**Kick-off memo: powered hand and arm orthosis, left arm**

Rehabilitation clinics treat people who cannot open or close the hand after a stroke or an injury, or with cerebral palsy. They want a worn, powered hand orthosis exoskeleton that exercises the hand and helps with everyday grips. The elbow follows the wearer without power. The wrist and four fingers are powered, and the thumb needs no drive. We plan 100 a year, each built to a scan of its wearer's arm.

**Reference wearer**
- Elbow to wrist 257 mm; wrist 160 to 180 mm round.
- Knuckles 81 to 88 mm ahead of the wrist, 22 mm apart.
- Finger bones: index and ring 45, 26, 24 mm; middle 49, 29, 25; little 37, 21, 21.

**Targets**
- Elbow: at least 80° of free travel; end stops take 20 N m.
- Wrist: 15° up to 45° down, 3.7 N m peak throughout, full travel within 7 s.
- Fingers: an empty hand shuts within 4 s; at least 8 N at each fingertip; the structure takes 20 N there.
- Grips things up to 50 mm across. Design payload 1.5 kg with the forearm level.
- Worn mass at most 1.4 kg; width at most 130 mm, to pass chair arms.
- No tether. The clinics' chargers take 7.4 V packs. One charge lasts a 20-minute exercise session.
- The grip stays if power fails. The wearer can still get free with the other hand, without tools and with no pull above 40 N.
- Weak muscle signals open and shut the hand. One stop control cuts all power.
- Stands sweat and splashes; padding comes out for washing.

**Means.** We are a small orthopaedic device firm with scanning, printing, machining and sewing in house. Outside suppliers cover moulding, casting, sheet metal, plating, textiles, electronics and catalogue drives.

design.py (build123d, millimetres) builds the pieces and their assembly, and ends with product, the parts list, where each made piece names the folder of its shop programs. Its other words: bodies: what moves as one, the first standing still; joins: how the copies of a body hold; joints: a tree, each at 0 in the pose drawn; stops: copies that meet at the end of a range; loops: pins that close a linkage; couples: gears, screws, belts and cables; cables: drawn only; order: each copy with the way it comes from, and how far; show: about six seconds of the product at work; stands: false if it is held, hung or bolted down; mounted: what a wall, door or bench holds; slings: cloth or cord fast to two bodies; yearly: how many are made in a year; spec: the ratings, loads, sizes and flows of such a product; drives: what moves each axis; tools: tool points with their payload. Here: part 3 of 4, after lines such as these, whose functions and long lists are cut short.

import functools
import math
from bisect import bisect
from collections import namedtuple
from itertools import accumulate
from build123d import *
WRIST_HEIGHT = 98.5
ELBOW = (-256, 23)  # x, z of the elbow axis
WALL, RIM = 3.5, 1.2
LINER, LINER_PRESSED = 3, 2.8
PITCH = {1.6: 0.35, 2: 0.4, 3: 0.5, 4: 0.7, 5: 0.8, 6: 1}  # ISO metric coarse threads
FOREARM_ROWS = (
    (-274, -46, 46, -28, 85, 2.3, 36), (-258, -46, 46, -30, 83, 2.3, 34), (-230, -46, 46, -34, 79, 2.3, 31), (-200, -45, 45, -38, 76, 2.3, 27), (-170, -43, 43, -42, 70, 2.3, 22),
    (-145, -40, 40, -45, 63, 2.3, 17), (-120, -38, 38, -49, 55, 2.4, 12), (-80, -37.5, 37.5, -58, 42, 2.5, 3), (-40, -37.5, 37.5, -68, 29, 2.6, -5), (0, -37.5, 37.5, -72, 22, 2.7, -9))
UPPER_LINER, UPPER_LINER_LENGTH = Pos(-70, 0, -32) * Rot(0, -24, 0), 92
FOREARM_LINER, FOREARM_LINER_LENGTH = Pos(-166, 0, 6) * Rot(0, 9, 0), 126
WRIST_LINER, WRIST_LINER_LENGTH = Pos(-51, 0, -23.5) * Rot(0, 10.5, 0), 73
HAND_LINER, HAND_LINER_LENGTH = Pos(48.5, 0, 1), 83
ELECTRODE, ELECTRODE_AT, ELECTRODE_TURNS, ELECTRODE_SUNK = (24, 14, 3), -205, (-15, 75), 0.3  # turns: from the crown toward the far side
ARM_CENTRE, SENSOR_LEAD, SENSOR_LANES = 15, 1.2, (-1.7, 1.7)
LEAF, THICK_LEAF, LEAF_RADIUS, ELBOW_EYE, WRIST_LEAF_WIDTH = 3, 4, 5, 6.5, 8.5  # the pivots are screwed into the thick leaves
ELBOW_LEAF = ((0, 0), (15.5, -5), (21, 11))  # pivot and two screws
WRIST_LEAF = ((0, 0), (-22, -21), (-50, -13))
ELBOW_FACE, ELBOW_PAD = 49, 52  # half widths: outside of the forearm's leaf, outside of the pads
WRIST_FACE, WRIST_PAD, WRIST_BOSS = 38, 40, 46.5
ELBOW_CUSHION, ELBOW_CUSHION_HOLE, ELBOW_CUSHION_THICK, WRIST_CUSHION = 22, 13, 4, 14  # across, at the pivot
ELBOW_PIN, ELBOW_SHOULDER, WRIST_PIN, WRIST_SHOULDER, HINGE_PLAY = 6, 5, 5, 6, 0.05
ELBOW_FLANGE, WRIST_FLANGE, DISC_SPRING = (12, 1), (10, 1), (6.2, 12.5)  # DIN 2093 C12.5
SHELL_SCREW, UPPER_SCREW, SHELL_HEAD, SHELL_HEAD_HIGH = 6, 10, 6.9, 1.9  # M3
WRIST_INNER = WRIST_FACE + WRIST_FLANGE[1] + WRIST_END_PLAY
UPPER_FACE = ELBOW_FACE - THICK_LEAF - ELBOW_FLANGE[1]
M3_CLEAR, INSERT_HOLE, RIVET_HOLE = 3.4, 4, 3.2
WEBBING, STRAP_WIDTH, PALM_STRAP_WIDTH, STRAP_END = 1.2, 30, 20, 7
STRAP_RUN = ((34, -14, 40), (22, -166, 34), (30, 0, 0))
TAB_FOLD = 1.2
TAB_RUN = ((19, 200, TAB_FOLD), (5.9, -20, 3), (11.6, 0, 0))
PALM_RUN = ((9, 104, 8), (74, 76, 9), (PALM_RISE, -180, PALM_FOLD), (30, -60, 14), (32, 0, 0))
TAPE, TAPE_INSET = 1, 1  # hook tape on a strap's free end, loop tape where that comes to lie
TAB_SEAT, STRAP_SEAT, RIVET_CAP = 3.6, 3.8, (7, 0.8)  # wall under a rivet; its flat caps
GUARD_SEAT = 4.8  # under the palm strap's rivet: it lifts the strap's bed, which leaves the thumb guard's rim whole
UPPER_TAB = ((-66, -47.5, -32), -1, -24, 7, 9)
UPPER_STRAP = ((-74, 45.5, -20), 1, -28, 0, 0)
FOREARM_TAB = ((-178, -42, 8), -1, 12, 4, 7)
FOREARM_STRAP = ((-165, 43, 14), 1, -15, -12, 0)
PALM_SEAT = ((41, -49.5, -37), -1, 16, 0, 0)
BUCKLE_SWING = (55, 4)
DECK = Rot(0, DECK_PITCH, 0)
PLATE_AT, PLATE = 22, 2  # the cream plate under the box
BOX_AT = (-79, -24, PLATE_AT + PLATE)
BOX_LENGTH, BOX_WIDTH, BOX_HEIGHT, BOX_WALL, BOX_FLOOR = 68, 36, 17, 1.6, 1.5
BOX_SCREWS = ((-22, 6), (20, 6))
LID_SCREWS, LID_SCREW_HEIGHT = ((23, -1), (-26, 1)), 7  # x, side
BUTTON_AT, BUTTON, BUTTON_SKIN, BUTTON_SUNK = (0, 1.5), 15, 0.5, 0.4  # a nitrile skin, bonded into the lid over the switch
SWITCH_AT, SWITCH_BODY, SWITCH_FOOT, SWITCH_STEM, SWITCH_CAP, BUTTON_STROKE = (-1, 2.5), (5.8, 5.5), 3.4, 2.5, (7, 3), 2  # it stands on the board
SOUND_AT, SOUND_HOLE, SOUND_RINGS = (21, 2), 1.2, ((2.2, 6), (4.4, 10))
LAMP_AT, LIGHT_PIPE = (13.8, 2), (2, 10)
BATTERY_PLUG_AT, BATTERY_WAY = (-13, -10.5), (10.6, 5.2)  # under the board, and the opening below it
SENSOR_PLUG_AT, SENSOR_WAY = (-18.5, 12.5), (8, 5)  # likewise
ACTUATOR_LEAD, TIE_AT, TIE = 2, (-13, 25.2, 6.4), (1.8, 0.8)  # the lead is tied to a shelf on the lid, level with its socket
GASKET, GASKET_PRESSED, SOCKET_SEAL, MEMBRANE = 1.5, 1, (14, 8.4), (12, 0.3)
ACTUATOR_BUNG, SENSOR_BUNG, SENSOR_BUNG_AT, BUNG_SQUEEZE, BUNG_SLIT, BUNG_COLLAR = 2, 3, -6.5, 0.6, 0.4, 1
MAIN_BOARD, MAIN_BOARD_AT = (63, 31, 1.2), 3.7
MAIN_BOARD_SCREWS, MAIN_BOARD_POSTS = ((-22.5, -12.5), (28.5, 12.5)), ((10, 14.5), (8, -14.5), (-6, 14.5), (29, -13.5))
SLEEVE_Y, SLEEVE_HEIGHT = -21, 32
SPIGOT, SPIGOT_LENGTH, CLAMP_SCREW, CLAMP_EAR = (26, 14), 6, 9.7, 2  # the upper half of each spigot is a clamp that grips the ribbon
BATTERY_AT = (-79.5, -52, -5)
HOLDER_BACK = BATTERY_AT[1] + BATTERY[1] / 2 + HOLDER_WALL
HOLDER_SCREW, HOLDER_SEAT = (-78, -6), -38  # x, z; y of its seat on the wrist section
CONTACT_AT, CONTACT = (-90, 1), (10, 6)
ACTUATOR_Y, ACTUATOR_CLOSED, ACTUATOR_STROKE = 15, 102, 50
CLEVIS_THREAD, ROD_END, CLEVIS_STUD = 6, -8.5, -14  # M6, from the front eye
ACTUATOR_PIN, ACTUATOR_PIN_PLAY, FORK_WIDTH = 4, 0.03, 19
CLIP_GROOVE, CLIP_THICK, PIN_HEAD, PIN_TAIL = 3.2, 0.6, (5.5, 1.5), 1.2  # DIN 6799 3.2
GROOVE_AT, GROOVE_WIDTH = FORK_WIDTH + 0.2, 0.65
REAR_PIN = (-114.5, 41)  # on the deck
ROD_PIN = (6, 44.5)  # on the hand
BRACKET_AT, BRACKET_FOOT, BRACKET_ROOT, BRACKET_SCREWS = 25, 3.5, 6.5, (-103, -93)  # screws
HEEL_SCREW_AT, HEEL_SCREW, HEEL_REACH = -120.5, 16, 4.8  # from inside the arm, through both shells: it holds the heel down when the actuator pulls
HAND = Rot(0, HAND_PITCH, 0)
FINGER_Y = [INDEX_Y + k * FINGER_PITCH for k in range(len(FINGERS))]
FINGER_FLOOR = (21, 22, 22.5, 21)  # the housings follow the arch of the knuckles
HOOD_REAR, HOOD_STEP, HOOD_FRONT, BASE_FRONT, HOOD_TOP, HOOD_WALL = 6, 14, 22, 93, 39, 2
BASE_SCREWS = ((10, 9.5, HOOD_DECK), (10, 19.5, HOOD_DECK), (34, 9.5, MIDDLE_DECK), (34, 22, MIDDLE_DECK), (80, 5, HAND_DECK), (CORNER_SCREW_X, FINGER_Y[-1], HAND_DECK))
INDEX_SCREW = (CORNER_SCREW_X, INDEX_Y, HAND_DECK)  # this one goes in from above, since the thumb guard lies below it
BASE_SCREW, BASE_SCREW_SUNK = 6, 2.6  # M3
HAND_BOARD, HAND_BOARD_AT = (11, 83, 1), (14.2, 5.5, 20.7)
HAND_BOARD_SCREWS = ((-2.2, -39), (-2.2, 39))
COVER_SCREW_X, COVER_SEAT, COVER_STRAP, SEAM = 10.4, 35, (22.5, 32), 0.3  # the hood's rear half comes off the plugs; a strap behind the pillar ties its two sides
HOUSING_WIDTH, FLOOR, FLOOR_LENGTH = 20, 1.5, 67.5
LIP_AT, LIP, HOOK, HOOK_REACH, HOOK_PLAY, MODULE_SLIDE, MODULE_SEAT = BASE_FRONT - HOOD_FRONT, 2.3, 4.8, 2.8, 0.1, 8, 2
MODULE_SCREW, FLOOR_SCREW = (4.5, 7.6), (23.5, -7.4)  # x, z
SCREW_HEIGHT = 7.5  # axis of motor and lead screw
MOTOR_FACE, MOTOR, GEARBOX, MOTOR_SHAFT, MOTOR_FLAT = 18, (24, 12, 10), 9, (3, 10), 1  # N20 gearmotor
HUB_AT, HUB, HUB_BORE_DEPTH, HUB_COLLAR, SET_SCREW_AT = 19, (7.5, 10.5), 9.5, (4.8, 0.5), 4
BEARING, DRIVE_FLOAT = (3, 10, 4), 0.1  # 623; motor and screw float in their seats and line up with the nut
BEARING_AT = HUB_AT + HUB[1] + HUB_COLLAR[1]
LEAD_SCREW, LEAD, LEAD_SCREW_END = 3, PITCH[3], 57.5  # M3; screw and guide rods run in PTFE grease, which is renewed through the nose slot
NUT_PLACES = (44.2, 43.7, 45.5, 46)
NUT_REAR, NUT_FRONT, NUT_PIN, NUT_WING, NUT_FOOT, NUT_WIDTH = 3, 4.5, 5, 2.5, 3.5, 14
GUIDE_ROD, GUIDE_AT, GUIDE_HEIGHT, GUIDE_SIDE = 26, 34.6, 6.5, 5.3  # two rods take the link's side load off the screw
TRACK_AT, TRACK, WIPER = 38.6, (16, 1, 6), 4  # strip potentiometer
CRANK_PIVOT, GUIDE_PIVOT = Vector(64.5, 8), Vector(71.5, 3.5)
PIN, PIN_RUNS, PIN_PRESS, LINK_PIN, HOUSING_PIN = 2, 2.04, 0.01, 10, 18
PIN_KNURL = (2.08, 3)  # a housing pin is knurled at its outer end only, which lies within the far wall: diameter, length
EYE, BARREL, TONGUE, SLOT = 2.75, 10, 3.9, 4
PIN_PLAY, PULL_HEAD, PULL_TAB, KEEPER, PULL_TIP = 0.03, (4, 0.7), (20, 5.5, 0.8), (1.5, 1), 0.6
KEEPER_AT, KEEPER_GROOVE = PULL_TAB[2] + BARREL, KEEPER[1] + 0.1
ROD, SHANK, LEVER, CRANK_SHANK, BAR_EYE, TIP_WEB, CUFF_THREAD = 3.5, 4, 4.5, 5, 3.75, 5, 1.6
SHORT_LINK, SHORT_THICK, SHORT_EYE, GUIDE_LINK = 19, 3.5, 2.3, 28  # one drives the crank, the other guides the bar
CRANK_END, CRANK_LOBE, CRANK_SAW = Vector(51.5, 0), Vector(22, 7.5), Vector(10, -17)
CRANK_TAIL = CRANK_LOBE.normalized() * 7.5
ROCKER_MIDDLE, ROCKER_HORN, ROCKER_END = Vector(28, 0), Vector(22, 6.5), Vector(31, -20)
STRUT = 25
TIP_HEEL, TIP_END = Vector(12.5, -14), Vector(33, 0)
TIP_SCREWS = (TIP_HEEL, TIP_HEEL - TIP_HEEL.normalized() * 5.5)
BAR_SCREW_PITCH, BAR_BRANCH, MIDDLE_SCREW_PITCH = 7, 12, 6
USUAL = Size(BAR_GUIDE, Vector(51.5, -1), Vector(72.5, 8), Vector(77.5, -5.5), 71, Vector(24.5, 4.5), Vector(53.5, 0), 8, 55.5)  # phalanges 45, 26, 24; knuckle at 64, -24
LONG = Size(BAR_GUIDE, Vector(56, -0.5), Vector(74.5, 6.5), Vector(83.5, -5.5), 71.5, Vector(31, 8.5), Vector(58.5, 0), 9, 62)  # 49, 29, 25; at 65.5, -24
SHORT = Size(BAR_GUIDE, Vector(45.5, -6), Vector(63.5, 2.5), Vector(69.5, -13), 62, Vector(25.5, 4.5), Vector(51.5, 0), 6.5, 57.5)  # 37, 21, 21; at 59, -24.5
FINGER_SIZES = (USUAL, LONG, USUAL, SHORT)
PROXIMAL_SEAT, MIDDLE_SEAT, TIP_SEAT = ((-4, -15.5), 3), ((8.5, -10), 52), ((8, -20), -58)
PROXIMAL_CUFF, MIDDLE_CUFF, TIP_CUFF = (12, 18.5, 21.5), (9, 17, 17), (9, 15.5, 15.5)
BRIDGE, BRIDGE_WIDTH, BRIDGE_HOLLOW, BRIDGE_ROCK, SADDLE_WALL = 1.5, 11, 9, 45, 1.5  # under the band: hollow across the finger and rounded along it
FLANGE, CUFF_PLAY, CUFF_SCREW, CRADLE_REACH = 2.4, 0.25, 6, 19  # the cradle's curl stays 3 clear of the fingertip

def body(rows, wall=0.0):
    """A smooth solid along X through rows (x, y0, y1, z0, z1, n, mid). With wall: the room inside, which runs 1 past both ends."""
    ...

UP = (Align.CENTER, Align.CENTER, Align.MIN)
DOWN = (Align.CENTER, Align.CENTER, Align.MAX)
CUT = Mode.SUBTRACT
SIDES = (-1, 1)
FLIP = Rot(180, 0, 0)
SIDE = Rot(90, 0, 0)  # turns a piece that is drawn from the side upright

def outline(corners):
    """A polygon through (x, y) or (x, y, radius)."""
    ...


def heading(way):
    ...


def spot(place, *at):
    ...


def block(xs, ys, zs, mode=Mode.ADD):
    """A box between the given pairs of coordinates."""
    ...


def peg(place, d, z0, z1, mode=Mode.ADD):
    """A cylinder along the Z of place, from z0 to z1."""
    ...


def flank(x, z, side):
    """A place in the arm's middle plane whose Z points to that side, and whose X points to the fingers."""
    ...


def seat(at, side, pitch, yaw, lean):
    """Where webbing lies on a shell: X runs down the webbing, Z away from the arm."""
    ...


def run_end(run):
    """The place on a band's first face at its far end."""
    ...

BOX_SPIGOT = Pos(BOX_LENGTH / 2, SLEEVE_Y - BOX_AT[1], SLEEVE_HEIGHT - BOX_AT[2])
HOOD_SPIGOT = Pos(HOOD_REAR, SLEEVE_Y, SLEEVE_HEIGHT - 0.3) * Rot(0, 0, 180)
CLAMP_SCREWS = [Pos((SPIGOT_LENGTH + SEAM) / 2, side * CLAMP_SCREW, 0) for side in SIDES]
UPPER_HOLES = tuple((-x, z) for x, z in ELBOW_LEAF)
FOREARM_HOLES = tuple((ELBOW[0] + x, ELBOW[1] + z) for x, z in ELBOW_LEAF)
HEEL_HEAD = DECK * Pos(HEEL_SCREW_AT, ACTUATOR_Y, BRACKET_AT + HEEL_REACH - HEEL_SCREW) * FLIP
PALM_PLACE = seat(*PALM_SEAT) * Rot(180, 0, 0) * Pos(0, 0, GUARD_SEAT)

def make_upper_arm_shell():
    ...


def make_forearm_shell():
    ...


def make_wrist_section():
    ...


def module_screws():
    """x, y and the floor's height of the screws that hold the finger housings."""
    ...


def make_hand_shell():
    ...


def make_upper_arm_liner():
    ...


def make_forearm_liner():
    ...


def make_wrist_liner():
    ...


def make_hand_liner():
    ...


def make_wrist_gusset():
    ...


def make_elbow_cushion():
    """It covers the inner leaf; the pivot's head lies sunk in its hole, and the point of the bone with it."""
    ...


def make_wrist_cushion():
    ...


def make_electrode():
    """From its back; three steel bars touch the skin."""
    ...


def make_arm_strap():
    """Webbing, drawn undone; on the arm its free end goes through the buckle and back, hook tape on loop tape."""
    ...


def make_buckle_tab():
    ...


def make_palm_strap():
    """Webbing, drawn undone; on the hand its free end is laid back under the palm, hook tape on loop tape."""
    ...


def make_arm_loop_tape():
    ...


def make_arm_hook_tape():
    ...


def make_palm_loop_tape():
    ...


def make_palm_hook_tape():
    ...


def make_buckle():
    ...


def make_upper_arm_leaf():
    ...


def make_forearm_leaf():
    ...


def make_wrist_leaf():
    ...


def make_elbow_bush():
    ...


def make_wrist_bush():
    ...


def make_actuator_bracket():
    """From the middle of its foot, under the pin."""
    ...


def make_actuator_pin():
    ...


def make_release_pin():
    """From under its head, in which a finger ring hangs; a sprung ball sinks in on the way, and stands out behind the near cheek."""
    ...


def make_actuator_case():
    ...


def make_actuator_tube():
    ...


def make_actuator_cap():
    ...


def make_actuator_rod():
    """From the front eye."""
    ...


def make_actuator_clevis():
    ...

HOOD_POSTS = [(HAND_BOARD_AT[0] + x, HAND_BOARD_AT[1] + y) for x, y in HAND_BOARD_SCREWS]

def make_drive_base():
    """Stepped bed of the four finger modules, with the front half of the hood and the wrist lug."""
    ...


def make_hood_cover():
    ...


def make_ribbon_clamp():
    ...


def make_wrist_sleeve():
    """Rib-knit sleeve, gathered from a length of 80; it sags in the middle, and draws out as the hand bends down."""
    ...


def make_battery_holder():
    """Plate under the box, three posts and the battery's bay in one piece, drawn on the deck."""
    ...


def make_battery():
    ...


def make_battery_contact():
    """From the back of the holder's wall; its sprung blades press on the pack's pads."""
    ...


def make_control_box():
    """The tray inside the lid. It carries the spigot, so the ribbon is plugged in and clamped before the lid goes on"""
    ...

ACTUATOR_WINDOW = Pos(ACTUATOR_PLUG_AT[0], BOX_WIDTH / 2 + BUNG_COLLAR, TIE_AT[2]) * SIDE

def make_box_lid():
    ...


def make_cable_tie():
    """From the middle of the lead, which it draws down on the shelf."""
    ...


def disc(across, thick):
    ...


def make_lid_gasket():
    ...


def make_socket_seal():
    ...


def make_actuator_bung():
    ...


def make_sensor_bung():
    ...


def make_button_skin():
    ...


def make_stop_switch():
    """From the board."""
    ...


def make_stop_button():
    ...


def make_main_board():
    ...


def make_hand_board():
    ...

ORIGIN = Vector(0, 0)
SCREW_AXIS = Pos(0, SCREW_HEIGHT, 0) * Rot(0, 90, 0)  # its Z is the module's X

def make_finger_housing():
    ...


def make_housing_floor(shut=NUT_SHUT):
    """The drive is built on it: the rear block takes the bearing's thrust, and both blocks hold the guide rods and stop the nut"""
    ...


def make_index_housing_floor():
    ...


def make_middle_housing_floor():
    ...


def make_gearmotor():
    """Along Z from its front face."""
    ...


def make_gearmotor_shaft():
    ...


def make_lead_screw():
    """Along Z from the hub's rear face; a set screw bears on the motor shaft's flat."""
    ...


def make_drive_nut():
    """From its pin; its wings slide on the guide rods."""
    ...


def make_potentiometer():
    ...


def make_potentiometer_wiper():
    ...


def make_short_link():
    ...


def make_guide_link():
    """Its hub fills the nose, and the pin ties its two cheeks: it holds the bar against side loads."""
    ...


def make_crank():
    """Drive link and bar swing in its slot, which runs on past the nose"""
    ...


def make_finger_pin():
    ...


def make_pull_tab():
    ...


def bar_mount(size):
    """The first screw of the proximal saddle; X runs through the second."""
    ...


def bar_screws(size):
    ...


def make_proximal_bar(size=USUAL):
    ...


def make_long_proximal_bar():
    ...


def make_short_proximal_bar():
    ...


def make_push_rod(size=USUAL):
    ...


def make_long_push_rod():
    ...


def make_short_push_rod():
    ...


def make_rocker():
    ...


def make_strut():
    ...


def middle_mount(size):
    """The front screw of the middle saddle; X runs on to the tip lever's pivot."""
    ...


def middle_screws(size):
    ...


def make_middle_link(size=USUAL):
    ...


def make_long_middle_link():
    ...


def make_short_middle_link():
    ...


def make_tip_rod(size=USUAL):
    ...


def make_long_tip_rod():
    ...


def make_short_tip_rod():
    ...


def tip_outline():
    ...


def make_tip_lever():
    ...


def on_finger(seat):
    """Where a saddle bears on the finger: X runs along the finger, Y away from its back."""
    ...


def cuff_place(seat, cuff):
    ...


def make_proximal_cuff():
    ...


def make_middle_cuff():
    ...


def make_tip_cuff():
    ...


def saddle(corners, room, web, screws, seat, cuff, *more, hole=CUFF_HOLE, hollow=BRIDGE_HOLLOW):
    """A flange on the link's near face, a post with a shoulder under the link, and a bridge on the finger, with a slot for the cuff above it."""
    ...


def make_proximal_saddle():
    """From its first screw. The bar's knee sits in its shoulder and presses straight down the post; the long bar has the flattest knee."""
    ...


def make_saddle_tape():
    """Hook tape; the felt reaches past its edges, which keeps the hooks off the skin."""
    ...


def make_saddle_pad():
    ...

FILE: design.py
def make_middle_saddle():
    """From its front screw."""
    under = -EYE - CUFF_PLAY
    room = outline(((-15, under), (15, under), (15, 5), (-15, 5)))
    return saddle(((-8.5, 2.5, 2.4), (2.5, 2.5, 2.4), (2.5, -3.5), (7.5, -5.5), (2.5, -12), (-3, -4.5), (-8.5, -2.5, 2.4)), room, TONGUE, (Vector(-MIDDLE_SCREW_PITCH, 0), ORIGIN), MIDDLE_SEAT, MIDDLE_CUFF)


def make_tip_cradle():
    """From the lever's first pivot. A trough runs on over the nail and curls round the fingertip, clear of both."""
    start, inside = TIP_CUFF[0] / 2 + 0.2, BRIDGE_HOLLOW + 0.6
    with BuildPart() as trough:
        with BuildSketch(Pos(0, -BRIDGE_HOLLOW)):
            add(outline(((start, 0), (CRADLE_REACH + SADDLE_WALL, 0), (CRADLE_REACH + SADDLE_WALL, inside + SADDLE_WALL, 9), (start, inside + SADDLE_WALL))))
            add(outline(((start, 0), (CRADLE_REACH, 0), (CRADLE_REACH, inside, 9 - SADDLE_WALL), (start, inside))), mode=CUT)
        revolve(axis=Axis((0, -BRIDGE_HOLLOW, 0), (1, 0, 0)))
        block((0, 2 * CRADLE_REACH), (2 - BRIDGE_HOLLOW, 5), (-BRIDGE_WIDTH / 2 - 1, BRIDGE_WIDTH / 2 + 1), Mode.INTERSECT)
    with BuildSketch() as room:
        add(tip_outline())
        offset(amount=CUFF_PLAY)
        add(outline([tuple(at)[:2] for at in (ORIGIN, TIP_HEEL, TIP_END)]))
    return saddle(((9, -6.5, 2), (5, -10.5, 2), (8.5, -15.5), (11.3, -23.8), (14.5, -28.9), (17, -19, 8), (16, -13, 3)), room.sketch, TIP_WEB, TIP_SCREWS, TIP_SEAT, TIP_CUFF, trough.part)


# ---------------------------------------------------------------- standard parts, each from the face that bears on the work, its shank toward -Z
def screw(d, length, head, high, edge):
    with BuildPart() as part:
        Cylinder(head / 2, high, align=UP)
        fillet(part.edges().sort_by(Axis.Z)[-1], edge)
        Cylinder(d / 2, length, align=DOWN)
    return part.part


def socket(part, across, top, depth):
    with BuildPart() as driven:
        add(part)
        with BuildSketch(Plane.XY.offset(top)):
            RegularPolygon(across / 2, 6, major_radius=False)
        extrude(amount=-depth, mode=CUT)
    return driven.part


def recess(part, across, top, depth, slots=2):
    with BuildPart() as driven:
        add(part)
        for k in range(slots):
            with Locations(Pos(0, 0, top) * Rot(0, 0, 90 * k)):
                Box(across, across / 7, depth, align=DOWN, mode=CUT)
    return driven.part


def make_shell_screw(length):
    return recess(screw(3, length, SHELL_HEAD, SHELL_HEAD_HIGH, 1.6), SHELL_HEAD, SHELL_HEAD_HIGH, 1, slots=1)


def make_button_screw(length):
    return socket(screw(3, length, 5.7, 1.65, 1.4), 2, 1.65, 1)


def make_tapping_screw(length):
    return recess(screw(2.2, length, 4.2, 1.8, 0.8), 2.4, 1.8, 0.9)


def make_cuff_screw():
    return recess(screw(CUFF_THREAD, CUFF_SCREW, 3.2, 1.3, 0.6), 1.8, 1.3, 0.7)


def shoulder_screw(d, shoulder, thread, tail, head, high, across):
    with BuildPart() as part:
        add(screw(d, shoulder, head, high, 0.3))
        peg(Pos(), thread, -shoulder - tail, -shoulder)
    return socket(part.part, across, high, high - 0.3)


def make_hinge_screw(pin, shoulder, tail):
    return shoulder_screw(pin - HINGE_PLAY, shoulder, pin - 1, tail, pin + 4, 1.5, pin / 2)


def make_pivot_screw():
    return shoulder_screw(PIN - PIN_PLAY, (BARREL + SLOT) / 2, CUFF_THREAD, (BARREL - SLOT) / 2 - 0.2, 4, 1.5, 1.5)


def make_sunk_screw(length):
    with BuildPart() as part:
        Cone(1.5, 3.36, 1.86, align=DOWN)
        Cylinder(1.5, length, align=DOWN)
    return socket(part.part, 2, 0, 1.2)


def make_set_screw():
    with BuildPart() as part:
        Cylinder(1, 2.5, align=DOWN)
    return socket(part.part, 0.9, 0, 1)


def tube(bore, outside, z0, z1):
    with BuildPart() as part:
        peg(Pos(), outside, z0, z1)
        peg(Pos(), bore, z0, z1, CUT)
    return part.part


def make_lock_nut():
    with BuildPart() as nut:
        with BuildSketch():
            RegularPolygon(2.75, 6, major_radius=False)
            Circle(LEAD_SCREW / 2, mode=CUT)
        extrude(amount=1.5)
        with BuildSketch(Plane.XZ):
            add(outline(((0, 0), (2.7, 0), (3.3, 0.35), (3.3, 1.15), (2.7, 1.5), (0, 1.5))))
        revolve(mode=Mode.INTERSECT)
    return nut.part


def make_dowel(length, over=0):
    with BuildPart() as dowel:
        Cylinder((PIN + over) / 2, length, align=UP)
        chamfer(dowel.edges().filter_by(GeomType.CIRCLE), 0.2)
    return dowel.part


def make_housing_pin():
    """From its knurled end."""
    with BuildPart() as pin:
        add(make_dowel(HOUSING_PIN))
        peg(Pos(), PIN_KNURL[0], 0.2, PIN_KNURL[1])
    return pin.part


def make_keeper():
    with BuildPart() as ring:
        Torus(sum(KEEPER) / 2, KEEPER[1] / 2)
    return ring.part


def make_rivet(grip):
    cap, high = RIVET_CAP[0] / 2, RIVET_CAP[1]
    with BuildPart() as rivet:
        with BuildSketch(Plane.XZ):
            add(outline(((0, high), (cap, high, 0.7), (cap, 0), (1.5, 0), (1.5, -grip), (cap, -grip), (cap, -grip - high, 0.7), (0, -grip - high))))
        revolve()
    return rivet.part


def make_clip():
    with BuildPart() as clip:
        add(tube(CLIP_GROOVE, 7, 0, CLIP_THICK))
        block((0, 4), (-1.35, 1.35), (0, CLIP_THICK), CUT)
    return clip.part


# ---------------------------------------------------------------- poses
def meet(a, from_a, b, from_b, side):
    """The point at the given distances from a and b, left (1) or right (-1) of the line from a to b."""
    span = (b - a).length
    cosine = (span ** 2 + from_a ** 2 - from_b ** 2) / (2 * span * from_a)
    return a + (b - a).normalized().rotate(Axis.Z, side * math.degrees(math.acos(cosine))) * from_a


def aimed(origin, own, target):
    """Puts a link's first pivot at origin, and its point `own` on the line to target."""
    return Pos(origin) * Rot(0, 0, heading(target - origin) - heading(own))


def finger_pose(x, size=USUAL):
    """Where each moving part of a finger lies in its module, with the nut's pin at x."""
    along, nut = Vector(1, 0), Vector(x, SCREW_HEIGHT + NUT_PIN)
    tail = meet(CRANK_PIVOT, CRANK_TAIL.length, nut, SHORT_LINK, -1)
    crank = aimed(CRANK_PIVOT, CRANK_TAIL, tail)
    lobe, top = spot(crank, CRANK_LOBE), spot(crank, CRANK_END)
    guided = meet(GUIDE_PIVOT, GUIDE_LINK, lobe, size.guide.length, -1)
    bar = aimed(lobe, size.guide, guided)
    horn = meet(spot(bar, size.top), ROCKER_HORN.length, top, size.push_rod, -1)
    rocker = aimed(spot(bar, size.top), ROCKER_HORN, horn)
    ear = meet(spot(rocker, ROCKER_MIDDLE), size.ear.length, spot(bar, size.end), STRUT, 1)
    middle = aimed(spot(rocker, ROCKER_MIDDLE), size.ear, ear)
    end = meet(spot(middle, size.middle_end), TIP_END.length, spot(rocker, ROCKER_END), size.tip_rod, -1)
    return {"nut": Pos(nut), "drive link": aimed(nut, along, tail), "crank": crank, "bar": bar, "guide": aimed(GUIDE_PIVOT, along, guided),
            "push rod": aimed(top, along, horn), "rocker": rocker, "strut": aimed(spot(bar, size.end), along, ear), "middle link": middle,
            "tip rod": aimed(spot(rocker, ROCKER_END), along, end), "tip lever": aimed(spot(middle, size.middle_end), TIP_END, end),
            "proximal saddle": bar * bar_mount(size), "middle saddle": middle * middle_mount(size)}


def on_lining(x, turn):
    """A place on the forearm liner's face, so far round from the crown: X runs along the arm, Z toward the skin."""
    centre, out = Vector(x, 0, ARM_CENTRE), Vector(0, 0, 1).rotate(Axis.X, -turn)
    at, normal = max(body(FOREARM_ROWS, WALL + LINER_PRESSED).find_intersection_points(Axis(centre, out)), key=lambda hit: hit[0].dot(out))
    return Plane(at, Vector(1, 0, 0) - normal * normal.X, -normal).location


# ---------------------------------------------------------------- places
ARM = Pos(0, 0, WRIST_HEIGHT)
UPPER = ARM * Pos(ELBOW[0], 0, ELBOW[1])
ON_DECK, ON_HAND = ARM * DECK, ARM * HAND
BOX = ON_DECK * Pos(BOX_AT)
BOARD = BOX * Pos(0, 0, MAIN_BOARD_AT)
SMALL_BOARD = ON_HAND * Pos(HAND_BOARD_AT)
SWITCH = BOARD * Pos(*SWITCH_AT, MAIN_BOARD[2])
SENSOR_DUCT = BOX * Pos(*SENSOR_PLUG_AT, -PLATE)
SPIGOTS = (BOX * BOX_SPIGOT, ON_HAND * HOOD_SPIGOT)
SLEEVE = ON_DECK * Pos(BOX_AT[0] + BOX_LENGTH / 2, SLEEVE_Y, SLEEVE_HEIGHT)
CONTACTS = ON_DECK * Pos(CONTACT_AT[0], HOLDER_BACK, CONTACT_AT[1])
EYES = (spot(ON_DECK, REAR_PIN[0], ACTUATOR_Y, REAR_PIN[1]), spot(ON_HAND, ROD_PIN[0], ACTUATOR_Y, ROD_PIN[1]))
ACTUATOR_LENGTH = (EYES[1] - EYES[0]).length
ACTUATOR = Plane(EYES[0], EYES[1] - EYES[0], (EYES[1] - EYES[0]).cross(Vector(0, 1, 0))).location
ACTUATOR_END = ACTUATOR * Pos(ACTUATOR_LENGTH, 0, 0)
ACTUATOR_PINS = [Pos(eye) * flank(0, 0, -side) * Pos(0, 0, -FORK_WIDTH / 2) for eye, side in zip(EYES, SIDES)]
BRACKET = ON_DECK * Pos(REAR_PIN[0], ACTUATOR_Y, BRACKET_AT)
ELECTRODES = [ARM * on_lining(ELECTRODE_AT, turn) * Pos(0, 0, -ELECTRODE_SUNK) for turn in ELECTRODE_TURNS]
PALM = ON_HAND * PALM_PLACE
TABS = (UPPER * seat(*UPPER_TAB), ARM * seat(*FOREARM_TAB))
STRAPS = (UPPER * seat(*UPPER_STRAP), ARM * seat(*FOREARM_STRAP))
BUCKLES = [tab * Pos(TAB_RUN[0][0] - STRAP_END, 0, WEBBING + TAB_FOLD) * Rot(0, -swing, 0) for tab, swing in zip(TABS, BUCKLE_SWING)]
MODULES = [ON_HAND * Pos(HOOD_FRONT, y, floor) * SIDE for y, floor in zip(FINGER_Y, FINGER_FLOOR)]
POSES = [{link: module * place for link, place in finger_pose(x, size).items()} for module, x, size in zip(MODULES, NUT_PLACES, FINGER_SIZES)]
PULL_PIN = Pos(CRANK_END) * Rot(0, 0, heading(CRANK_END - CRANK_LOBE)) * Pos(0, 0, BARREL / 2 - KEEPER_AT)
# The link that holds each shoulder screw, pin and saddle screw, then the part of the pose that places it, and where on that
PIVOT_SCREWS = (("strut", "strut", ORIGIN), ("strut", "strut", Vector(STRUT, 0)), ("rocker", "rocker", ORIGIN), ("middle link", "rocker", ROCKER_MIDDLE),
                ("push rod", "rocker", ROCKER_HORN), ("tip lever", "tip lever", ORIGIN), ("rocker", "rocker", ROCKER_END), ("tip lever", "tip lever", TIP_END))
LINK_PINS = (("nut", "nut", ORIGIN), ("crank", "crank", CRANK_TAIL), ("crank", "crank", CRANK_LOBE), ("guide", "guide", Vector(GUIDE_LINK, 0)))
CUFF_SCREWS = (*[("bar", "proximal saddle", Vector(x, 0, TONGUE / 2)) for x in (0, BAR_SCREW_PITCH)],
               *[("middle link", "middle saddle", Vector(x, 0, TONGUE / 2)) for x in (-MIDDLE_SCREW_PITCH, 0)],
               *[("tip lever", "tip lever", at + Vector(0, 0, TIP_WEB / 2)) for at in TIP_SCREWS])

if __name__ == "__main__":
    tapping_short, tapping_long, button_short, button_long = make_tapping_screw(6.5), make_tapping_screw(9.5), make_button_screw(5), make_button_screw(8)
    at_bearing = [module * SCREW_AXIS * Pos(0, 0, BEARING_AT) for module in MODULES]
    at_motor = [module * SCREW_AXIS * Pos(0, 0, MOTOR_FACE) for module in MODULES]
    at_hub = [module * SCREW_AXIS * Pos(0, 0, HUB_AT) for module in MODULES]
    box_screws = [BOX * Pos(at) for at in BOX_SCREWS]
    bracket_screws = [ON_DECK * Pos(x, ACTUATOR_Y, BRACKET_AT) for x in BRACKET_SCREWS]
    holder_screw = ON_DECK * flank(*HOLDER_SCREW, -1) * Pos(0, 0, -HOLDER_SEAT)
    heel_insert = ON_DECK * Pos(HEEL_SCREW_AT, ACTUATOR_Y, BRACKET_AT) * FLIP
    base_screws = [ON_HAND * Pos(at) * FLIP for at in BASE_SCREWS]
    index_screw = ON_HAND * Pos(INDEX_SCREW)

    def copies(piece, places):
        return [place * piece for place in places]

    def fingers(piece, link, at=Pos()):
        return [pose[link] * at * piece for pose in POSES]

    def sized(piece, link, size):
        return [pose[link] * piece for pose, own in zip(POSES, FINGER_SIZES) if own is size]

    def fasteners(piece, table, height):
        return [pose[part] * Pos(at) * Pos(0, 0, height) * piece for pose in POSES for _, part, at in table]

    assembly = Compound(children=[
        ARM * make_forearm_shell(),  # Forearm shell-1
        ARM * make_wrist_section(),  # Wrist section-1
        UPPER * make_upper_arm_shell(),  # Upper arm shell-1
        ON_HAND * make_hand_shell(),  # Hand shell-1
        UPPER * UPPER_LINER * make_upper_arm_liner(),  # Upper arm liner-1
        ARM * FOREARM_LINER * make_forearm_liner(),  # Forearm liner-1
        ARM * WRIST_LINER * make_wrist_liner(),  # Wrist liner-1
        ON_HAND * HAND_LINER * make_hand_liner(),  # Hand liner-1
        ARM * make_wrist_gusset(),  # Wrist gusset-1
        *copies(make_elbow_cushion(), [UPPER * Pos(0, side * (UPPER_FACE - LEAF - ELBOW_CUSHION_THICK / 2), 0) * SIDE for side in SIDES]),  # Elbow cushion
        *copies(make_wrist_cushion(), [ARM * flank(0, 0, side) * Pos(0, 0, WRIST_FACE - THICK_LEAF) * FLIP for side in SIDES]),  # Wrist cushion
        *copies(make_electrode(), ELECTRODES),  # Electrode
        *copies(make_arm_strap(), STRAPS),  # Arm strap
        *copies(make_arm_loop_tape(), [strap * run_end(STRAP_RUN[:1]) * Pos(0, 0, WEBBING) for strap in STRAPS]),  # Arm loop tape
        *copies(make_arm_hook_tape(), [strap * run_end(STRAP_RUN[:-1]) * Pos(0, 0, WEBBING) for strap in STRAPS]),  # Arm hook tape
        *copies(make_buckle_tab(), TABS),  # Buckle tab
        *copies(make_buckle(), BUCKLES),  # Buckle
        PALM * make_palm_strap(),  # Palm strap-1
        PALM * run_end(PALM_RUN[:1]) * Pos(0, 0, -TAPE) * make_palm_loop_tape(),  # Palm loop tape-1
        PALM * run_end(PALM_RUN[:-1]) * Pos(0, 0, -TAPE) * make_palm_hook_tape(),  # Palm hook tape-1
        *copies(make_rivet(TAB_SEAT + 2 * WEBBING), [tab * Pos(0, 0, 2 * WEBBING) for tab in TABS]),  # Tab rivet
        *copies(make_rivet(STRAP_SEAT + WEBBING), [strap * Pos(0, 0, WEBBING) for strap in STRAPS]),  # Strap rivet
        ON_HAND * seat(*PALM_SEAT) * make_rivet(GUARD_SEAT + WEBBING),  # Palm rivet-1
        *copies(make_upper_arm_leaf(), [UPPER * Pos(0, side * (UPPER_FACE - LEAF / 2), 0) * SIDE for side in SIDES]),  # Upper arm leaf
        *copies(make_forearm_leaf(), [UPPER * Pos(0, side * (ELBOW_FACE - THICK_LEAF / 2), 0) * SIDE for side in SIDES]),  # Forearm leaf
        *copies(make_elbow_bush(), [UPPER * flank(0, 0, side) * Pos(0, 0, UPPER_FACE + ELBOW_FLANGE[1]) * FLIP for side in SIDES]),  # Elbow bush
        *copies(make_hinge_screw(ELBOW_PIN, ELBOW_SHOULDER, THICK_LEAF), [UPPER * flank(0, 0, side) * Pos(0, 0, ELBOW_FACE - THICK_LEAF - ELBOW_SHOULDER) * FLIP for side in SIDES]),  # Elbow pivot
        *copies(tube(*DISC_SPRING, 0, ELBOW_SHOULDER - LEAF - ELBOW_FLANGE[1]), [UPPER * flank(0, 0, side) * Pos(0, 0, UPPER_FACE - LEAF) * FLIP for side in SIDES]),  # Disc springs
        *copies(make_shell_screw(UPPER_SCREW), [UPPER * flank(x, z, side) * Pos(0, 0, UPPER_FACE - LEAF + UPPER_SCREW) for side in SIDES for x, z in UPPER_HOLES[1:]]),  # Upper arm screw
        *copies(make_shell_screw(SHELL_SCREW), [ARM * flank(x, z, side) * Pos(0, 0, ELBOW_PAD) for side in SIDES for x, z in FOREARM_HOLES[1:]]),  # Forearm screw
        *copies(make_wrist_leaf(), [ARM * Pos(0, side * (WRIST_FACE - THICK_LEAF / 2), 0) * SIDE for side in SIDES]),  # Wrist leaf
        *copies(make_wrist_bush(), [ARM * flank(0, 0, side) * Pos(0, 0, WRIST_INNER - WRIST_FLANGE[1]) for side in SIDES]),  # Wrist bush
        *copies(make_hinge_screw(WRIST_PIN, WRIST_SHOULDER, THICK_LEAF), [ARM * flank(0, 0, side) * Pos(0, 0, WRIST_FACE + WRIST_SHOULDER) for side in SIDES]),  # Wrist pivot
        *copies(make_shell_screw(SHELL_SCREW), [ARM * flank(x, z, side) * Pos(0, 0, WRIST_PAD) for side in SIDES for x, z in WRIST_LEAF[1:]]),  # Wrist screw
        *copies(tube(3, INSERT_HOLE, -4, 0), [*(at * Pos(0, 0, -PLATE) for at in box_screws), *bracket_screws, holder_screw, *base_screws, heel_insert, index_screw]),  # Insert
        *copies(button_long, [*(at * Pos(0, 0, BOX_FLOOR) for at in box_screws), *(at * Pos(0, 0, BRACKET_FOOT) for at in bracket_screws)]),  # Deck screw
        holder_screw * Pos(0, 0, BOX_FLOOR) * button_short,  # Holder screw-1
        BRACKET * make_actuator_bracket(),  # Actuator bracket-1
        ARM * HEEL_HEAD * make_sunk_screw(HEEL_SCREW),  # Heel screw-1
        ACTUATOR * make_actuator_case(),  # Actuator case-1
        ACTUATOR * make_actuator_tube(),  # Actuator tube-1
        ACTUATOR * make_actuator_cap(),  # Actuator cap-1
        ACTUATOR_END * make_actuator_rod(),  # Actuator rod-1
        ACTUATOR_END * make_actuator_clevis(),  # Actuator clevis-1
        ACTUATOR_PINS[0] * make_actuator_pin(),  # Actuator pin-1
        ACTUATOR_PINS[0] * Pos(0, 0, GROOVE_AT) * Rot(0, 0, 90) * make_clip(),  # Pin clip-1
        ACTUATOR_PINS[1] * make_release_pin(),  # Release pin-1
        ON_DECK * make_battery_holder(),  # Battery holder-1
        ON_DECK * Pos(BATTERY_AT) * make_battery(),  # Battery-1

        CONTACTS * make_battery_contact(),  # Battery contact-1
        BOX * make_control_box(),  # Control box-1
        BOX * make_box_lid(),  # Box lid-1
        BOX * make_lid_gasket(),  # Lid gasket-1
        BOX * Pos(*BATTERY_PLUG_AT, MAIN_BOARD_AT - GASKET) * make_socket_seal(),  # Socket seal-1
        SENSOR_DUCT * Pos(0, 0, SENSOR_BUNG_AT) * make_sensor_bung(),  # Sensor bung-1
        BOX * ACTUATOR_WINDOW * make_actuator_bung(),  # Actuator bung-1
        BOX * Pos(TIE_AT) * make_cable_tie(),  # Cable tie-1
        BOX * Pos(*SOUND_AT, BOX_HEIGHT - BOX_WALL) * FLIP * disc(*MEMBRANE),  # Vent membrane-1
        BOX * Pos(*LAMP_AT, BOX_HEIGHT) * FLIP * disc(*LIGHT_PIPE),  # Light pipe-1
        BOX * Pos(*BUTTON_AT, BOX_HEIGHT - BUTTON_SUNK) * make_button_skin(),  # Button skin-1
        BOARD * make_main_board(),  # Main board-1
        SWITCH * make_stop_switch(),  # Stop switch-1
        SWITCH * make_stop_button(),  # Stop button-1
        *copies(tapping_short, [*(BOARD * Pos(*at, MAIN_BOARD[2]) for at in MAIN_BOARD_SCREWS), *(SMALL_BOARD * Pos(at) * FLIP for at in HAND_BOARD_SCREWS)]),  # Board screw
        *copies(tapping_short, [BOX * flank(x, LID_SCREW_HEIGHT, side) * Pos(0, 0, BOX_WIDTH / 2 - 0.6) for x, side in LID_SCREWS]),  # Lid screw
        SLEEVE * make_wrist_sleeve(),  # Wrist sleeve-1
        ON_HAND * make_drive_base(),  # Drive base-1
        *copies(make_sunk_screw(BASE_SCREW), [at * Pos(0, 0, BASE_SCREW_SUNK) for at in (*base_screws, index_screw)]),  # Base screw
        ON_HAND * make_hood_cover(),  # Hood cover-1
        *copies(tapping_short, [ON_HAND * Pos(COVER_SCREW_X, y, HOOD_TOP - HOOD_WALL) for _, y in HOOD_POSTS]),  # Cover screw
        *copies(make_ribbon_clamp(), SPIGOTS),  # Ribbon clamp
        *copies(tapping_short, [place * at * Pos(0, 0, CLAMP_EAR) for place in SPIGOTS for at in CLAMP_SCREWS]),  # Clamp screw
        SMALL_BOARD * make_hand_board(),  # Hand board-1
        *copies(tapping_long, [ON_HAND * Pos(x, y, floor - MODULE_SEAT) * FLIP for x, y, floor in module_screws()]),  # Module screw
        *copies(tapping_short, [module * Pos(FLOOR_SCREW[0], 0, FLOOR_SCREW[1]) * SIDE for module in MODULES]),  # Floor screw
        *copies(make_finger_housing(), MODULES),  # Finger housing
        MODULES[0] * make_index_housing_floor(),  # Index housing floor-1
        MODULES[1] * make_middle_housing_floor(),  # Middle housing floor-1
        *copies(make_housing_floor(), MODULES[2:]),  # Housing floor
        *copies(make_gearmotor(), at_motor),  # Gearmotor
        *copies(make_gearmotor_shaft(), at_motor),  # Gearmotor shaft
        *copies(make_lead_screw(), at_hub),  # Lead screw
        *copies(make_set_screw(), [at * Pos(0, MOTOR_FLAT + 2.5, SET_SCREW_AT) * Rot(-90, 0, 0) for at in at_hub]),  # Set screw
        *copies(tube(BEARING[0], 5.2, 0, BEARING[2]), at_bearing),  # Bearing inner ring
        *copies(tube(5.6, BEARING[1], 0, BEARING[2]), at_bearing),  # Bearing outer ring
        *copies(make_lock_nut(), [at * Pos(0, 0, BEARING[2]) for at in at_bearing]),  # Lock nut
        *copies(make_potentiometer(), [module * Pos(TRACK_AT, FLOOR) for module in MODULES]),  # Potentiometer
        *fingers(make_potentiometer_wiper(), "nut", Pos(0, FLOOR - SCREW_HEIGHT - NUT_PIN)),  # Potentiometer wiper
        *fingers(make_drive_nut(), "nut"),  # Drive nut
        *copies(make_dowel(GUIDE_ROD), [module * Pos(GUIDE_AT, GUIDE_HEIGHT, side * GUIDE_SIDE) * Rot(0, 90, 0) for module in MODULES for side in SIDES]),  # Guide rod
        *fingers(make_short_link(), "drive link"),  # Short link
        *fingers(make_guide_link(), "guide"),  # Guide link
        *fingers(make_crank(), "crank"),  # Crank
        *fingers(make_rocker(), "rocker"),  # Rocker
        *fingers(make_strut(), "strut"),  # Strut
        *fingers(make_tip_lever(), "tip lever"),  # Tip lever
        *sized(make_proximal_bar(), "bar", USUAL),  # Proximal bar
        *sized(make_long_proximal_bar(), "bar", LONG),  # Long proximal bar
        *sized(make_short_proximal_bar(), "bar", SHORT),  # Short proximal bar
        *sized(make_push_rod(), "push rod", USUAL),  # Push rod
        *sized(make_long_push_rod(), "push rod", LONG),  # Long push rod
        *sized(make_short_push_rod(), "push rod", SHORT),  # Short push rod
        *sized(make_middle_link(), "middle link", USUAL),  # Middle link
        *sized(make_long_middle_link(), "middle link", LONG),  # Long middle link
        *sized(make_short_middle_link(), "middle link", SHORT),  # Short middle link
        *sized(make_tip_rod(), "tip rod", USUAL),  # Tip rod
        *sized(make_long_tip_rod(), "tip rod", LONG),  # Long tip rod
        *sized(make_short_tip_rod(), "tip rod", SHORT),  # Short tip rod
        *fingers(make_proximal_saddle(), "proximal saddle"),  # Proximal saddle
        *fingers(make_saddle_tape(), "proximal saddle", on_finger(PROXIMAL_SEAT) * SIDE.inverse()),  # Saddle tape
        *fingers(make_saddle_pad(), "proximal saddle", on_finger(PROXIMAL_SEAT) * SIDE.inverse()),  # Saddle pad
        *fingers(make_middle_saddle(), "middle saddle"),  # Middle saddle
        *fingers(make_tip_cradle(), "tip lever"),  # Tip cradle
        *fingers(make_proximal_cuff(), "proximal saddle", cuff_place(PROXIMAL_SEAT, PROXIMAL_CUFF)),  # Proximal cuff
        *fingers(make_middle_cuff(), "middle saddle", cuff_place(MIDDLE_SEAT, MIDDLE_CUFF)),  # Middle cuff
        *fingers(make_tip_cuff(), "tip lever", cuff_place(TIP_SEAT, TIP_CUFF)),  # Tip cuff
        *copies(make_housing_pin(), [module * Pos(at) * Pos(0, 0, -HOUSING_WIDTH / 2) for module in MODULES for at in (CRANK_PIVOT, GUIDE_PIVOT)]),  # Housing pin
        *fasteners(make_dowel(LINK_PIN, PIN_PRESS), LINK_PINS, -LINK_PIN / 2),  # Link pin
        *fingers(make_finger_pin(), "crank", PULL_PIN),  # Finger pin
        *fingers(make_pull_tab(), "crank", PULL_PIN),  # Pull tab
        *fingers(make_keeper(), "crank", PULL_PIN * Pos(0, 0, KEEPER_AT + KEEPER_GROOVE / 2)),  # Pin keeper
        *fasteners(make_pivot_screw(), PIVOT_SCREWS, BARREL / 2),  # Pivot screw
        *fasteners(make_cuff_screw(), CUFF_SCREWS, FLANGE),  # Cuff screw
    ])


# ---------------------------------------------------------------- the product
ACROSS = [0, 1, 0]
NEAR, FAR = [0, -1, 0], [0, 1, 0]


def xyz(vector):
    return [round(v, 4) for v in vector]


def point(place, *at):
    return xyz(spot(place, *at) if at else place.position)


def way(place, *along):
    return xyz((spot(place, *along) - place.position).normalized())


def named(piece, *numbers):
    return [f"{piece}-{n}" for n in numbers]


def put(names, source, travel, **more):
    return {"put": [names] if isinstance(names, str) else names, "from": source, "travel": travel, **more}


def made(name, material, finish, **more):
    return {name: {"folder": name.lower().replace(" ", "_"), "material": material, "finish": finish, **more}}


def thread(male, d, start, end):
    return {"male": male, "d": d, "pitch": PITCH[d], "from": xyz(start), "to": xyz(end)}


def tapped(d, places, z0, z1):
    return [thread(False, d, (*tuple(at)[:2], z0), (*tuple(at)[:2], z1)) for at in places]


def fork_threads(*places):
    return tapped(CUFF_THREAD, places, -SLOT / 2, -BARREL / 2)


def thick_leaf_threads(holes, pin):
    return tapped(pin - 1, holes[:1], THICK_LEAF / 2, -THICK_LEAF / 2) + tapped(3, holes[1:], THICK_LEAF / 2, -THICK_LEAF / 2)


def shell_screw(length):
    return {"bought": f"slotted truss head screw M3 x {length}, stainless, with locking patch", "material": STAINLESS, "finish": "stainless steel",
            "threads": [thread(True, 3, (0, 0, 0), (0, 0, -length))]}


def hinge_screw(pin, shoulder, tail):
    return {"bought": f"low head shoulder screw {pin} x {shoulder}, M{pin - 1}, black stainless, with locking patch", "material": STAINLESS, "finish": "blackened steel",
            "threads": [thread(True, pin - 1, (0, 0, -shoulder), (0, 0, -shoulder - tail))]}


def steel_pin(kind):
    return {"bought": f"{kind}, hardened stainless", "material": "stainless steel 420", "finish": "stainless steel"}


def rivet(grip, finish):
    return {"bought": f"double-cap rivet 3 x {grip:g}, flat caps of {RIVET_CAP[0]}, nickel-free", "material": "brass C260", "finish": finish, "set": True}


def graded(name, size):
    """The name of a link in that length."""
    return name if size is USUAL else f"{'Long' if size is LONG else 'Short'} {name.lower()}"


def graded_links(size):
    return {**made(graded("Proximal bar", size), ALLOY, ANODISED, threads=tapped(CUFF_THREAD, bar_screws(size), TONGUE / 2, -TONGUE / 2)),
            **made(graded("Middle link", size), ALLOY, ANODISED, threads=fork_threads(ORIGIN) + tapped(CUFF_THREAD, middle_screws(size), TONGUE / 2, -TONGUE / 2)),
            **made(graded("Push rod", size), ALLOY, BRIGHT, threads=fork_threads((size.push_rod, 0))), **made(graded("Tip rod", size), ALLOY, BRIGHT)}


CAMOUFLAGE, DARK, BLACK, WEBBING_TAN = "#3a362f paint", "#332f30 plastic", "#282827 plastic", "#806a48 fabric"
BRIGHT, ANODISED = "aluminium", "#222222 anodised aluminium"  # the bright links are anodised clear
FELT, WEBBING_BLACK, KNIT, SEAL = "#1e1e1e felt", "#262424 fabric", "#e6e6d6 fabric", "black rubber"
ALLOY, STAINLESS, BRONZE = "aluminium 7075-T6", "stainless steel 304", "phosphor bronze"
ACTUATOR_NAME = "linear actuator 12 mm, 50 mm stroke, 6 V 5 W, 150 N, 8 mm/s, self-locking lead screw, with potentiometer and limit switches"
GEARMOTOR_NAME = "N20 DC gear motor 6 V, 75:1, 410 rpm, 127 N mm and 1.6 A at stall, 10 mm shaft"
POTENTIOMETER_NAME = "strip potentiometer 10k, 12 mm travel, with slider and flat tail"
SWITCH_NAME = "latching push switch 5.8 x 5.8 for boards, 30 V 0.1 A, with cap"

pieces = {
    **made("Upper arm shell", "PA12", CAMOUFLAGE), **made("Forearm shell", "PA12", CAMOUFLAGE), **made("Wrist section", "PA12", "#332f30 paint"),
    **made("Hand shell", "PA12", DARK),
    **made("Upper arm liner", "felt", FELT), **made("Forearm liner", "felt", FELT), **made("Wrist liner", "felt", FELT), **made("Hand liner", "felt", FELT),
    **made("Elbow cushion", "felt", FELT), **made("Wrist cushion", "felt", FELT), **made("Saddle pad", "felt", FELT), **made("Saddle tape", "fabric", WEBBING_BLACK), **made("Wrist gusset", "fabric", KNIT),
    **made("Arm strap", "fabric", WEBBING_TAN), **made("Arm loop tape", "fabric", WEBBING_TAN), **made("Arm hook tape", "fabric", WEBBING_TAN), **made("Buckle tab", "fabric", WEBBING_TAN),
    **made("Palm strap", "fabric", WEBBING_BLACK), **made("Palm loop tape", "fabric", WEBBING_BLACK), **made("Palm hook tape", "fabric", WEBBING_BLACK),
    **made("Buckle", STAINLESS, "stainless steel"),
    **made("Upper arm leaf", STAINLESS, "blackened steel", threads=tapped(3, UPPER_HOLES[1:], LEAF / 2, -LEAF / 2)),
    **made("Forearm leaf", STAINLESS, "blackened steel", threads=thick_leaf_threads(ELBOW_LEAF, ELBOW_PIN)),
    **made("Wrist leaf", STAINLESS, "blackened steel", threads=thick_leaf_threads(WRIST_LEAF, WRIST_PIN)),
    **made("Elbow bush", "acetal (POM)", BLACK), **made("Wrist bush", "acetal (POM)", BLACK),
    **made("Actuator bracket", "PA12", BLACK), **made("Actuator pin", "stainless steel 303", "stainless steel"),
    **made("Battery holder", "PA12", "#dbd9c0 plastic"), **made("Control box", "PA12", BLACK), **made("Box lid", "PA12", BLACK),
    **made("Lid gasket", "foam", SEAL), **made("Socket seal", "foam", SEAL), **made("Sensor bung", "silicone", SEAL), **made("Actuator bung", "silicone", SEAL),
    **made("Button skin", "rubber NBR", "#d8d8d0 rubber"), **made("Hood cover", "PA12", BLACK), **made("Ribbon clamp", "PA12", BLACK),
    **made("Main board", "FR4", "green plastic"), **made("Hand board", "FR4", "green plastic"),
    **made("Drive base", "PA12", BLACK), **made("Finger housing", "PA12", "#323230 plastic"), **made("Housing floor", "PA12", BLACK),
    **made("Index housing floor", "PA12", BLACK), **made("Middle housing floor", "PA12", BLACK),
    **made("Finger pin", "stainless steel 303", "stainless steel"), **made("Pull tab", "fabric", WEBBING_BLACK),
    **made("Lead screw", "stainless steel 303", "stainless steel", threads=[
        thread(True, LEAD_SCREW, (0, 0, LEAD_SCREW_END - HUB_AT), (0, 0, BEARING_AT + BEARING[2] - HUB_AT - 0.3)),
        thread(False, 2, (0, HUB[0] / 2, SET_SCREW_AT), (0, MOTOR_SHAFT[0] / 2, SET_SCREW_AT))]),
    **made("Drive nut", "brass C360", "brass", threads=[thread(False, LEAD_SCREW, (NUT_FRONT, -NUT_PIN, 0), (-NUT_REAR, -NUT_PIN, 0))]),
    **made("Short link", BRONZE, "bronze"), **made("Guide link", ALLOY, ANODISED), **made("Strut", ALLOY, ANODISED, threads=fork_threads(ORIGIN, (STRUT, 0))),
    **made("Crank", ALLOY, BRIGHT), **made("Rocker", ALLOY, BRIGHT, threads=fork_threads(ORIGIN, ROCKER_END)),
    **made("Tip lever", ALLOY, BRIGHT, threads=fork_threads(ORIGIN, TIP_END) + tapped(CUFF_THREAD, TIP_SCREWS, TIP_WEB / 2, -TIP_WEB / 2)),
    **graded_links(USUAL), **graded_links(LONG), **graded_links(SHORT),
    **made("Proximal saddle", "PA12", "#2b382d plastic"), **made("Middle saddle", "PA12", "#4a6b40 plastic"), **made("Tip cradle", "PA12", BLACK),
    **made("Proximal cuff", "fabric", "#2b382d fabric"), **made("Middle cuff", "fabric", "#4a6b40 fabric"), **made("Tip cuff", "fabric", "#3d5c38 fabric"),
    "Tab rivet": rivet(TAB_SEAT + 2 * WEBBING, "#8a7552 paint"), "Strap rivet": rivet(STRAP_SEAT + WEBBING, "chrome"), "Palm rivet": rivet(GUARD_SEAT + WEBBING, "chrome"),
    "Elbow pivot": hinge_screw(ELBOW_PIN, ELBOW_SHOULDER, THICK_LEAF), "Wrist pivot": hinge_screw(WRIST_PIN, WRIST_SHOULDER, THICK_LEAF),
    "Upper arm screw": shell_screw(UPPER_SCREW), "Forearm screw": shell_screw(SHELL_SCREW), "Wrist screw": shell_screw(SHELL_SCREW),
    "Insert": {"bought": "INSERT M3x4"}, "Deck screw": {"bought": "ISO7380 M3x8"}, "Holder screw": {"bought": "ISO7380 M3x5"}, "Base screw": {"bought": f"ISO10642 M3x{BASE_SCREW}"},
    "Heel screw": {"bought": f"ISO10642 M3x{HEEL_SCREW}"},
    "Board screw": {"bought": "TAPPING 2.2x6.5"}, "Lid screw": {"bought": "TAPPING 2.2x6.5", "finish": "blackened steel"}, "Module screw": {"bought": "TAPPING 2.2x9.5"},
    "Floor screw": {"bought": "TAPPING 2.2x6.5"}, "Cover screw": {"bought": "TAPPING 2.2x6.5", "finish": "blackened steel"}, "Clamp screw": {"bought": "TAPPING 2.2x6.5"},
    "Pin keeper": {"bought": "ORING 1.5x1"},
    "Cable tie": {"bought": "cable tie 1.8 x 71, cut short", "finish": "black plastic", "material": "PA6", "grams": 0.1},
    "Vent membrane": {"bought": "self-adhesive acoustic vent 12, water-repellent polyester mesh, IP54", "finish": "black plastic", "material": "PET", "grams": 0.03},
    "Light pipe": {"bought": "light pipe 2 x 10", "finish": "clear", "material": "PC", "grams": 0.04},
    "Set screw": {"bought": "ISO4026 M2x2.5"}, "Lock nut": {"bought": "ISO4035 M3"}, "Cuff screw": {"bought": f"ISO7045 M1.6x{CUFF_SCREW}", "finish": "stainless steel"},  # set with thread locker
    "Housing pin": steel_pin(f"pin {PIN} x {HOUSING_PIN}, knurled over {PIN_KNURL[1]} at one end"), "Link pin": steel_pin(f"oversize dowel pin {PIN + PIN_PRESS} x {LINK_PIN}"),
    "Release pin": {"bought": f"ball-detent pull pin {ACTUATOR_PIN} x {FORK_WIDTH}, PTFE-coated, with finger ring; 10 N to pull, 35 N under 125 N of shear", "material": "stainless steel 303", "finish": "blackened steel"},
    "Pin clip": {"bought": "DIN6799 3.2"}, "Guide rod": {"bought": f"ISO2338 2x{GUIDE_ROD}"},  # the housing's walls keep the rods in
    "Bearing inner ring": {"bought": "BEARING 623"}, "Bearing outer ring": {"bought": "BEARING 623"},
    "Disc springs": {"bought": "two disc springs DIN 2093 C12.5 in series, 6.2 x 12.5, free height 1.6, 145 N at 1.0", "material": "stainless spring steel 301", "finish": "stainless steel", "grams": 0.5},
    "Pivot screw": {"bought": f"shoulder screw {PIN} x {(BARREL + SLOT) / 2:g}, M1.6, black stainless, with locking patch", "material": STAINLESS, "finish": "blackened steel",
                    "threads": [thread(True, CUFF_THREAD, (0, 0, -(BARREL + SLOT) / 2), (0, 0, 0.2 - BARREL))]},
    "Actuator case": {"bought": ACTUATOR_NAME, "finish": "#1f1f1f plastic", "material": "PA6-GF30", "grams": 22},
    "Actuator tube": {"bought": ACTUATOR_NAME, "finish": BRIGHT, "material": "aluminium 6063-T6", "grams": 10},
    "Actuator cap": {"bought": ACTUATOR_NAME, "finish": "#1f1f1f plastic", "material": "acetal (POM)", "grams": 0.3},
    "Actuator rod": {"bought": ACTUATOR_NAME, "finish": BRIGHT, "material": "aluminium 6063-T6", "grams": 7,
                     "threads": [thread(False, CLEVIS_THREAD, (ROD_END, 0, 0), (CLEVIS_STUD - 1, 0, 0))]},
    "Actuator clevis": {"bought": ACTUATOR_NAME, "finish": "#1f1f1f plastic", "material": "PA6-GF30", "grams": 0.7,
                        "threads": [thread(True, CLEVIS_THREAD, (ROD_END, 0, 0), (CLEVIS_STUD, 0, 0))]},
    "Gearmotor": {"bought": GEARMOTOR_NAME, "finish": "zinc steel", "material": "steel DC01", "grams": 9},
    "Gearmotor shaft": {"bought": GEARMOTOR_NAME, "finish": "stainless steel", "material": "stainless steel 420", "grams": 0.5},
    "Potentiometer": {"bought": POTENTIOMETER_NAME, "finish": "black plastic", "material": "phenolic laminate", "grams": 0.4},
    "Potentiometer wiper": {"bought": POTENTIOMETER_NAME, "finish": "white plastic", "material": "PA6", "grams": 0.05},
    "Stop switch": {"bought": SWITCH_NAME, "finish": "black plastic", "material": "PA6", "grams": 0.3},
    "Stop button": {"bought": SWITCH_NAME, "finish": "#d8d8d0 plastic", "material": "ABS", "grams": 0.15},
    "Battery": {"bought": "lithium-ion pack 7.4 V 1.2 Ah, 5 A, with protection and thermistor", "finish": "#242222 plastic", "material": "ABS", "grams": 68},
    "Battery contact": {"bought": "contact block for a 7.4 V pack, 3 sprung blades, 5 A, with lead and keyed plug", "finish": "black plastic", "material": "PA6", "grams": 1.5},
    "Electrode": {"bought": "dry EMG sensor with amplifier, 3.3 V 2 mA, with three-core lead", "finish": "black plastic", "material": "ABS", "grams": 2},
    "Wrist sleeve": {"bought": "elastic rib-knit cable sleeve, 28 mm wide", "finish": KNIT, "material": "fabric", "grams": 2},
}

DECK_INSERTS, BASE_INSERTS, HEEL_INSERT, BASE_BOLTS = named("Insert", *range(1, 6)), named("Insert", *range(6, 12)), "Insert-12", named("Base screw", *range(1, 7))
INDEX_INSERT, INDEX_BOLT = "Insert-13", "Base screw-7"
SEWN = (("Arm", 1), ("Arm", 2), ("Palm", 1))
bodies = {
    "forearm": ["Forearm shell-1"],
    "upper arm": ["Upper arm shell-1", "Upper arm liner-1", "Arm strap-1", "Arm loop tape-1", "Arm hook tape-1", "Buckle tab-1", "Buckle-1", "Tab rivet-1", "Strap rivet-1",
                  *named("Upper arm leaf", 1, 2), *named("Elbow bush", 1, 2), *named("Elbow cushion", 1, 2), *named("Upper arm screw", 1, 2, 3, 4)],
    "hand": ["Hand shell-1", "Hand liner-1", "Palm strap-1", "Palm loop tape-1", "Palm hook tape-1", "Palm rivet-1", *named("Wrist bush", 1, 2), "Drive base-1", *BASE_INSERTS,
             *BASE_BOLTS, INDEX_INSERT, INDEX_BOLT, "Hand board-1", *named("Board screw", 3, 4), "Release pin-1", "Hood cover-1", *named("Cover screw", 1, 2), "Ribbon clamp-2", *named("Clamp screw", 3, 4)],
    "actuator": ["Actuator case-1", "Actuator tube-1", "Actuator cap-1"],
    "actuator rod": ["Actuator rod-1", "Actuator clevis-1"],
    "stop button": ["Stop button-1"],
}
joins = [
    ["Wrist section-1", "Forearm shell-1", "glue"],
    # The felt and the sensors cling to self-adhesive hook tape, and peel out for washing and service
    *[[f"{limb} liner-1", f"{limb} shell-1", "glue"] for limb in ("Upper arm", "Forearm", "Hand")], ["Wrist liner-1", "Wrist section-1", "glue"],
    *[[f"{pad}-{n}", f"{leaf}-{n}", "glue"] for pad, leaf in (("Elbow cushion", "Upper arm leaf"), ("Wrist cushion", "Wrist leaf")) for n in (1, 2)],
    *[[f"Electrode-{n}", "Forearm liner-1", "glue"] for n in (1, 2)],
    *[[f"{strap} {kind} tape-{n}", f"{strap} strap-{n}", "sew"] for strap, n in SEWN for kind in ("loop", "hook")],
    *[[f"Buckle tab-{n}", f"Buckle-{n}", "clamp"] for n in (1, 2)],  # the rivet draws the fold round the wire, which still swivels stiffly in it
    *[[f"Elbow bush-{n}", f"Upper arm leaf-{n}", "press"] for n in (1, 2)], *[[f"Wrist bush-{n}", "Hand shell-1", "press"] for n in (1, 2)],
    # The inserts are knurled, and melted in with a hot tip
    *[[name, "Wrist section-1", "press"] for name in DECK_INSERTS], *[[name, "Drive base-1", "press"] for name in BASE_INSERTS], [HEEL_INSERT, "Actuator bracket-1", "press"],
    [INDEX_INSERT, "Hand shell-1", "press"],
    ["Release pin-1", "Drive base-1", "snap"],
    ["Actuator tube-1", "Actuator case-1", "press"], ["Actuator cap-1", "Actuator tube-1", "press"],
    ["Battery-1", "Battery holder-1", "snap"], ["Battery contact-1", "Battery holder-1", "glue"], ["Stop switch-1", "Main board-1", "solder"],
    *[[name, "Box lid-1", "glue"] for name in ("Button skin-1", "Vent membrane-1", "Light pipe-1")], ["Cable tie-1", "Box lid-1", "tie"],
    ["Lid gasket-1", "Battery holder-1", "glue"], ["Socket seal-1", "Control box-1", "glue"], ["Sensor bung-1", "Wrist section-1", "press"], ["Actuator bung-1", "Box lid-1", "press"],
    ["Wrist sleeve-1", "Control box-1", "glue"],  # to the underside of the spigot, so that it rolls back off the clamp; its other end is glued likewise to the hood cover
    ["Wrist gusset-1", "Wrist liner-1", "glue"],  # its other end clings to the hand's liner by hook tape
]
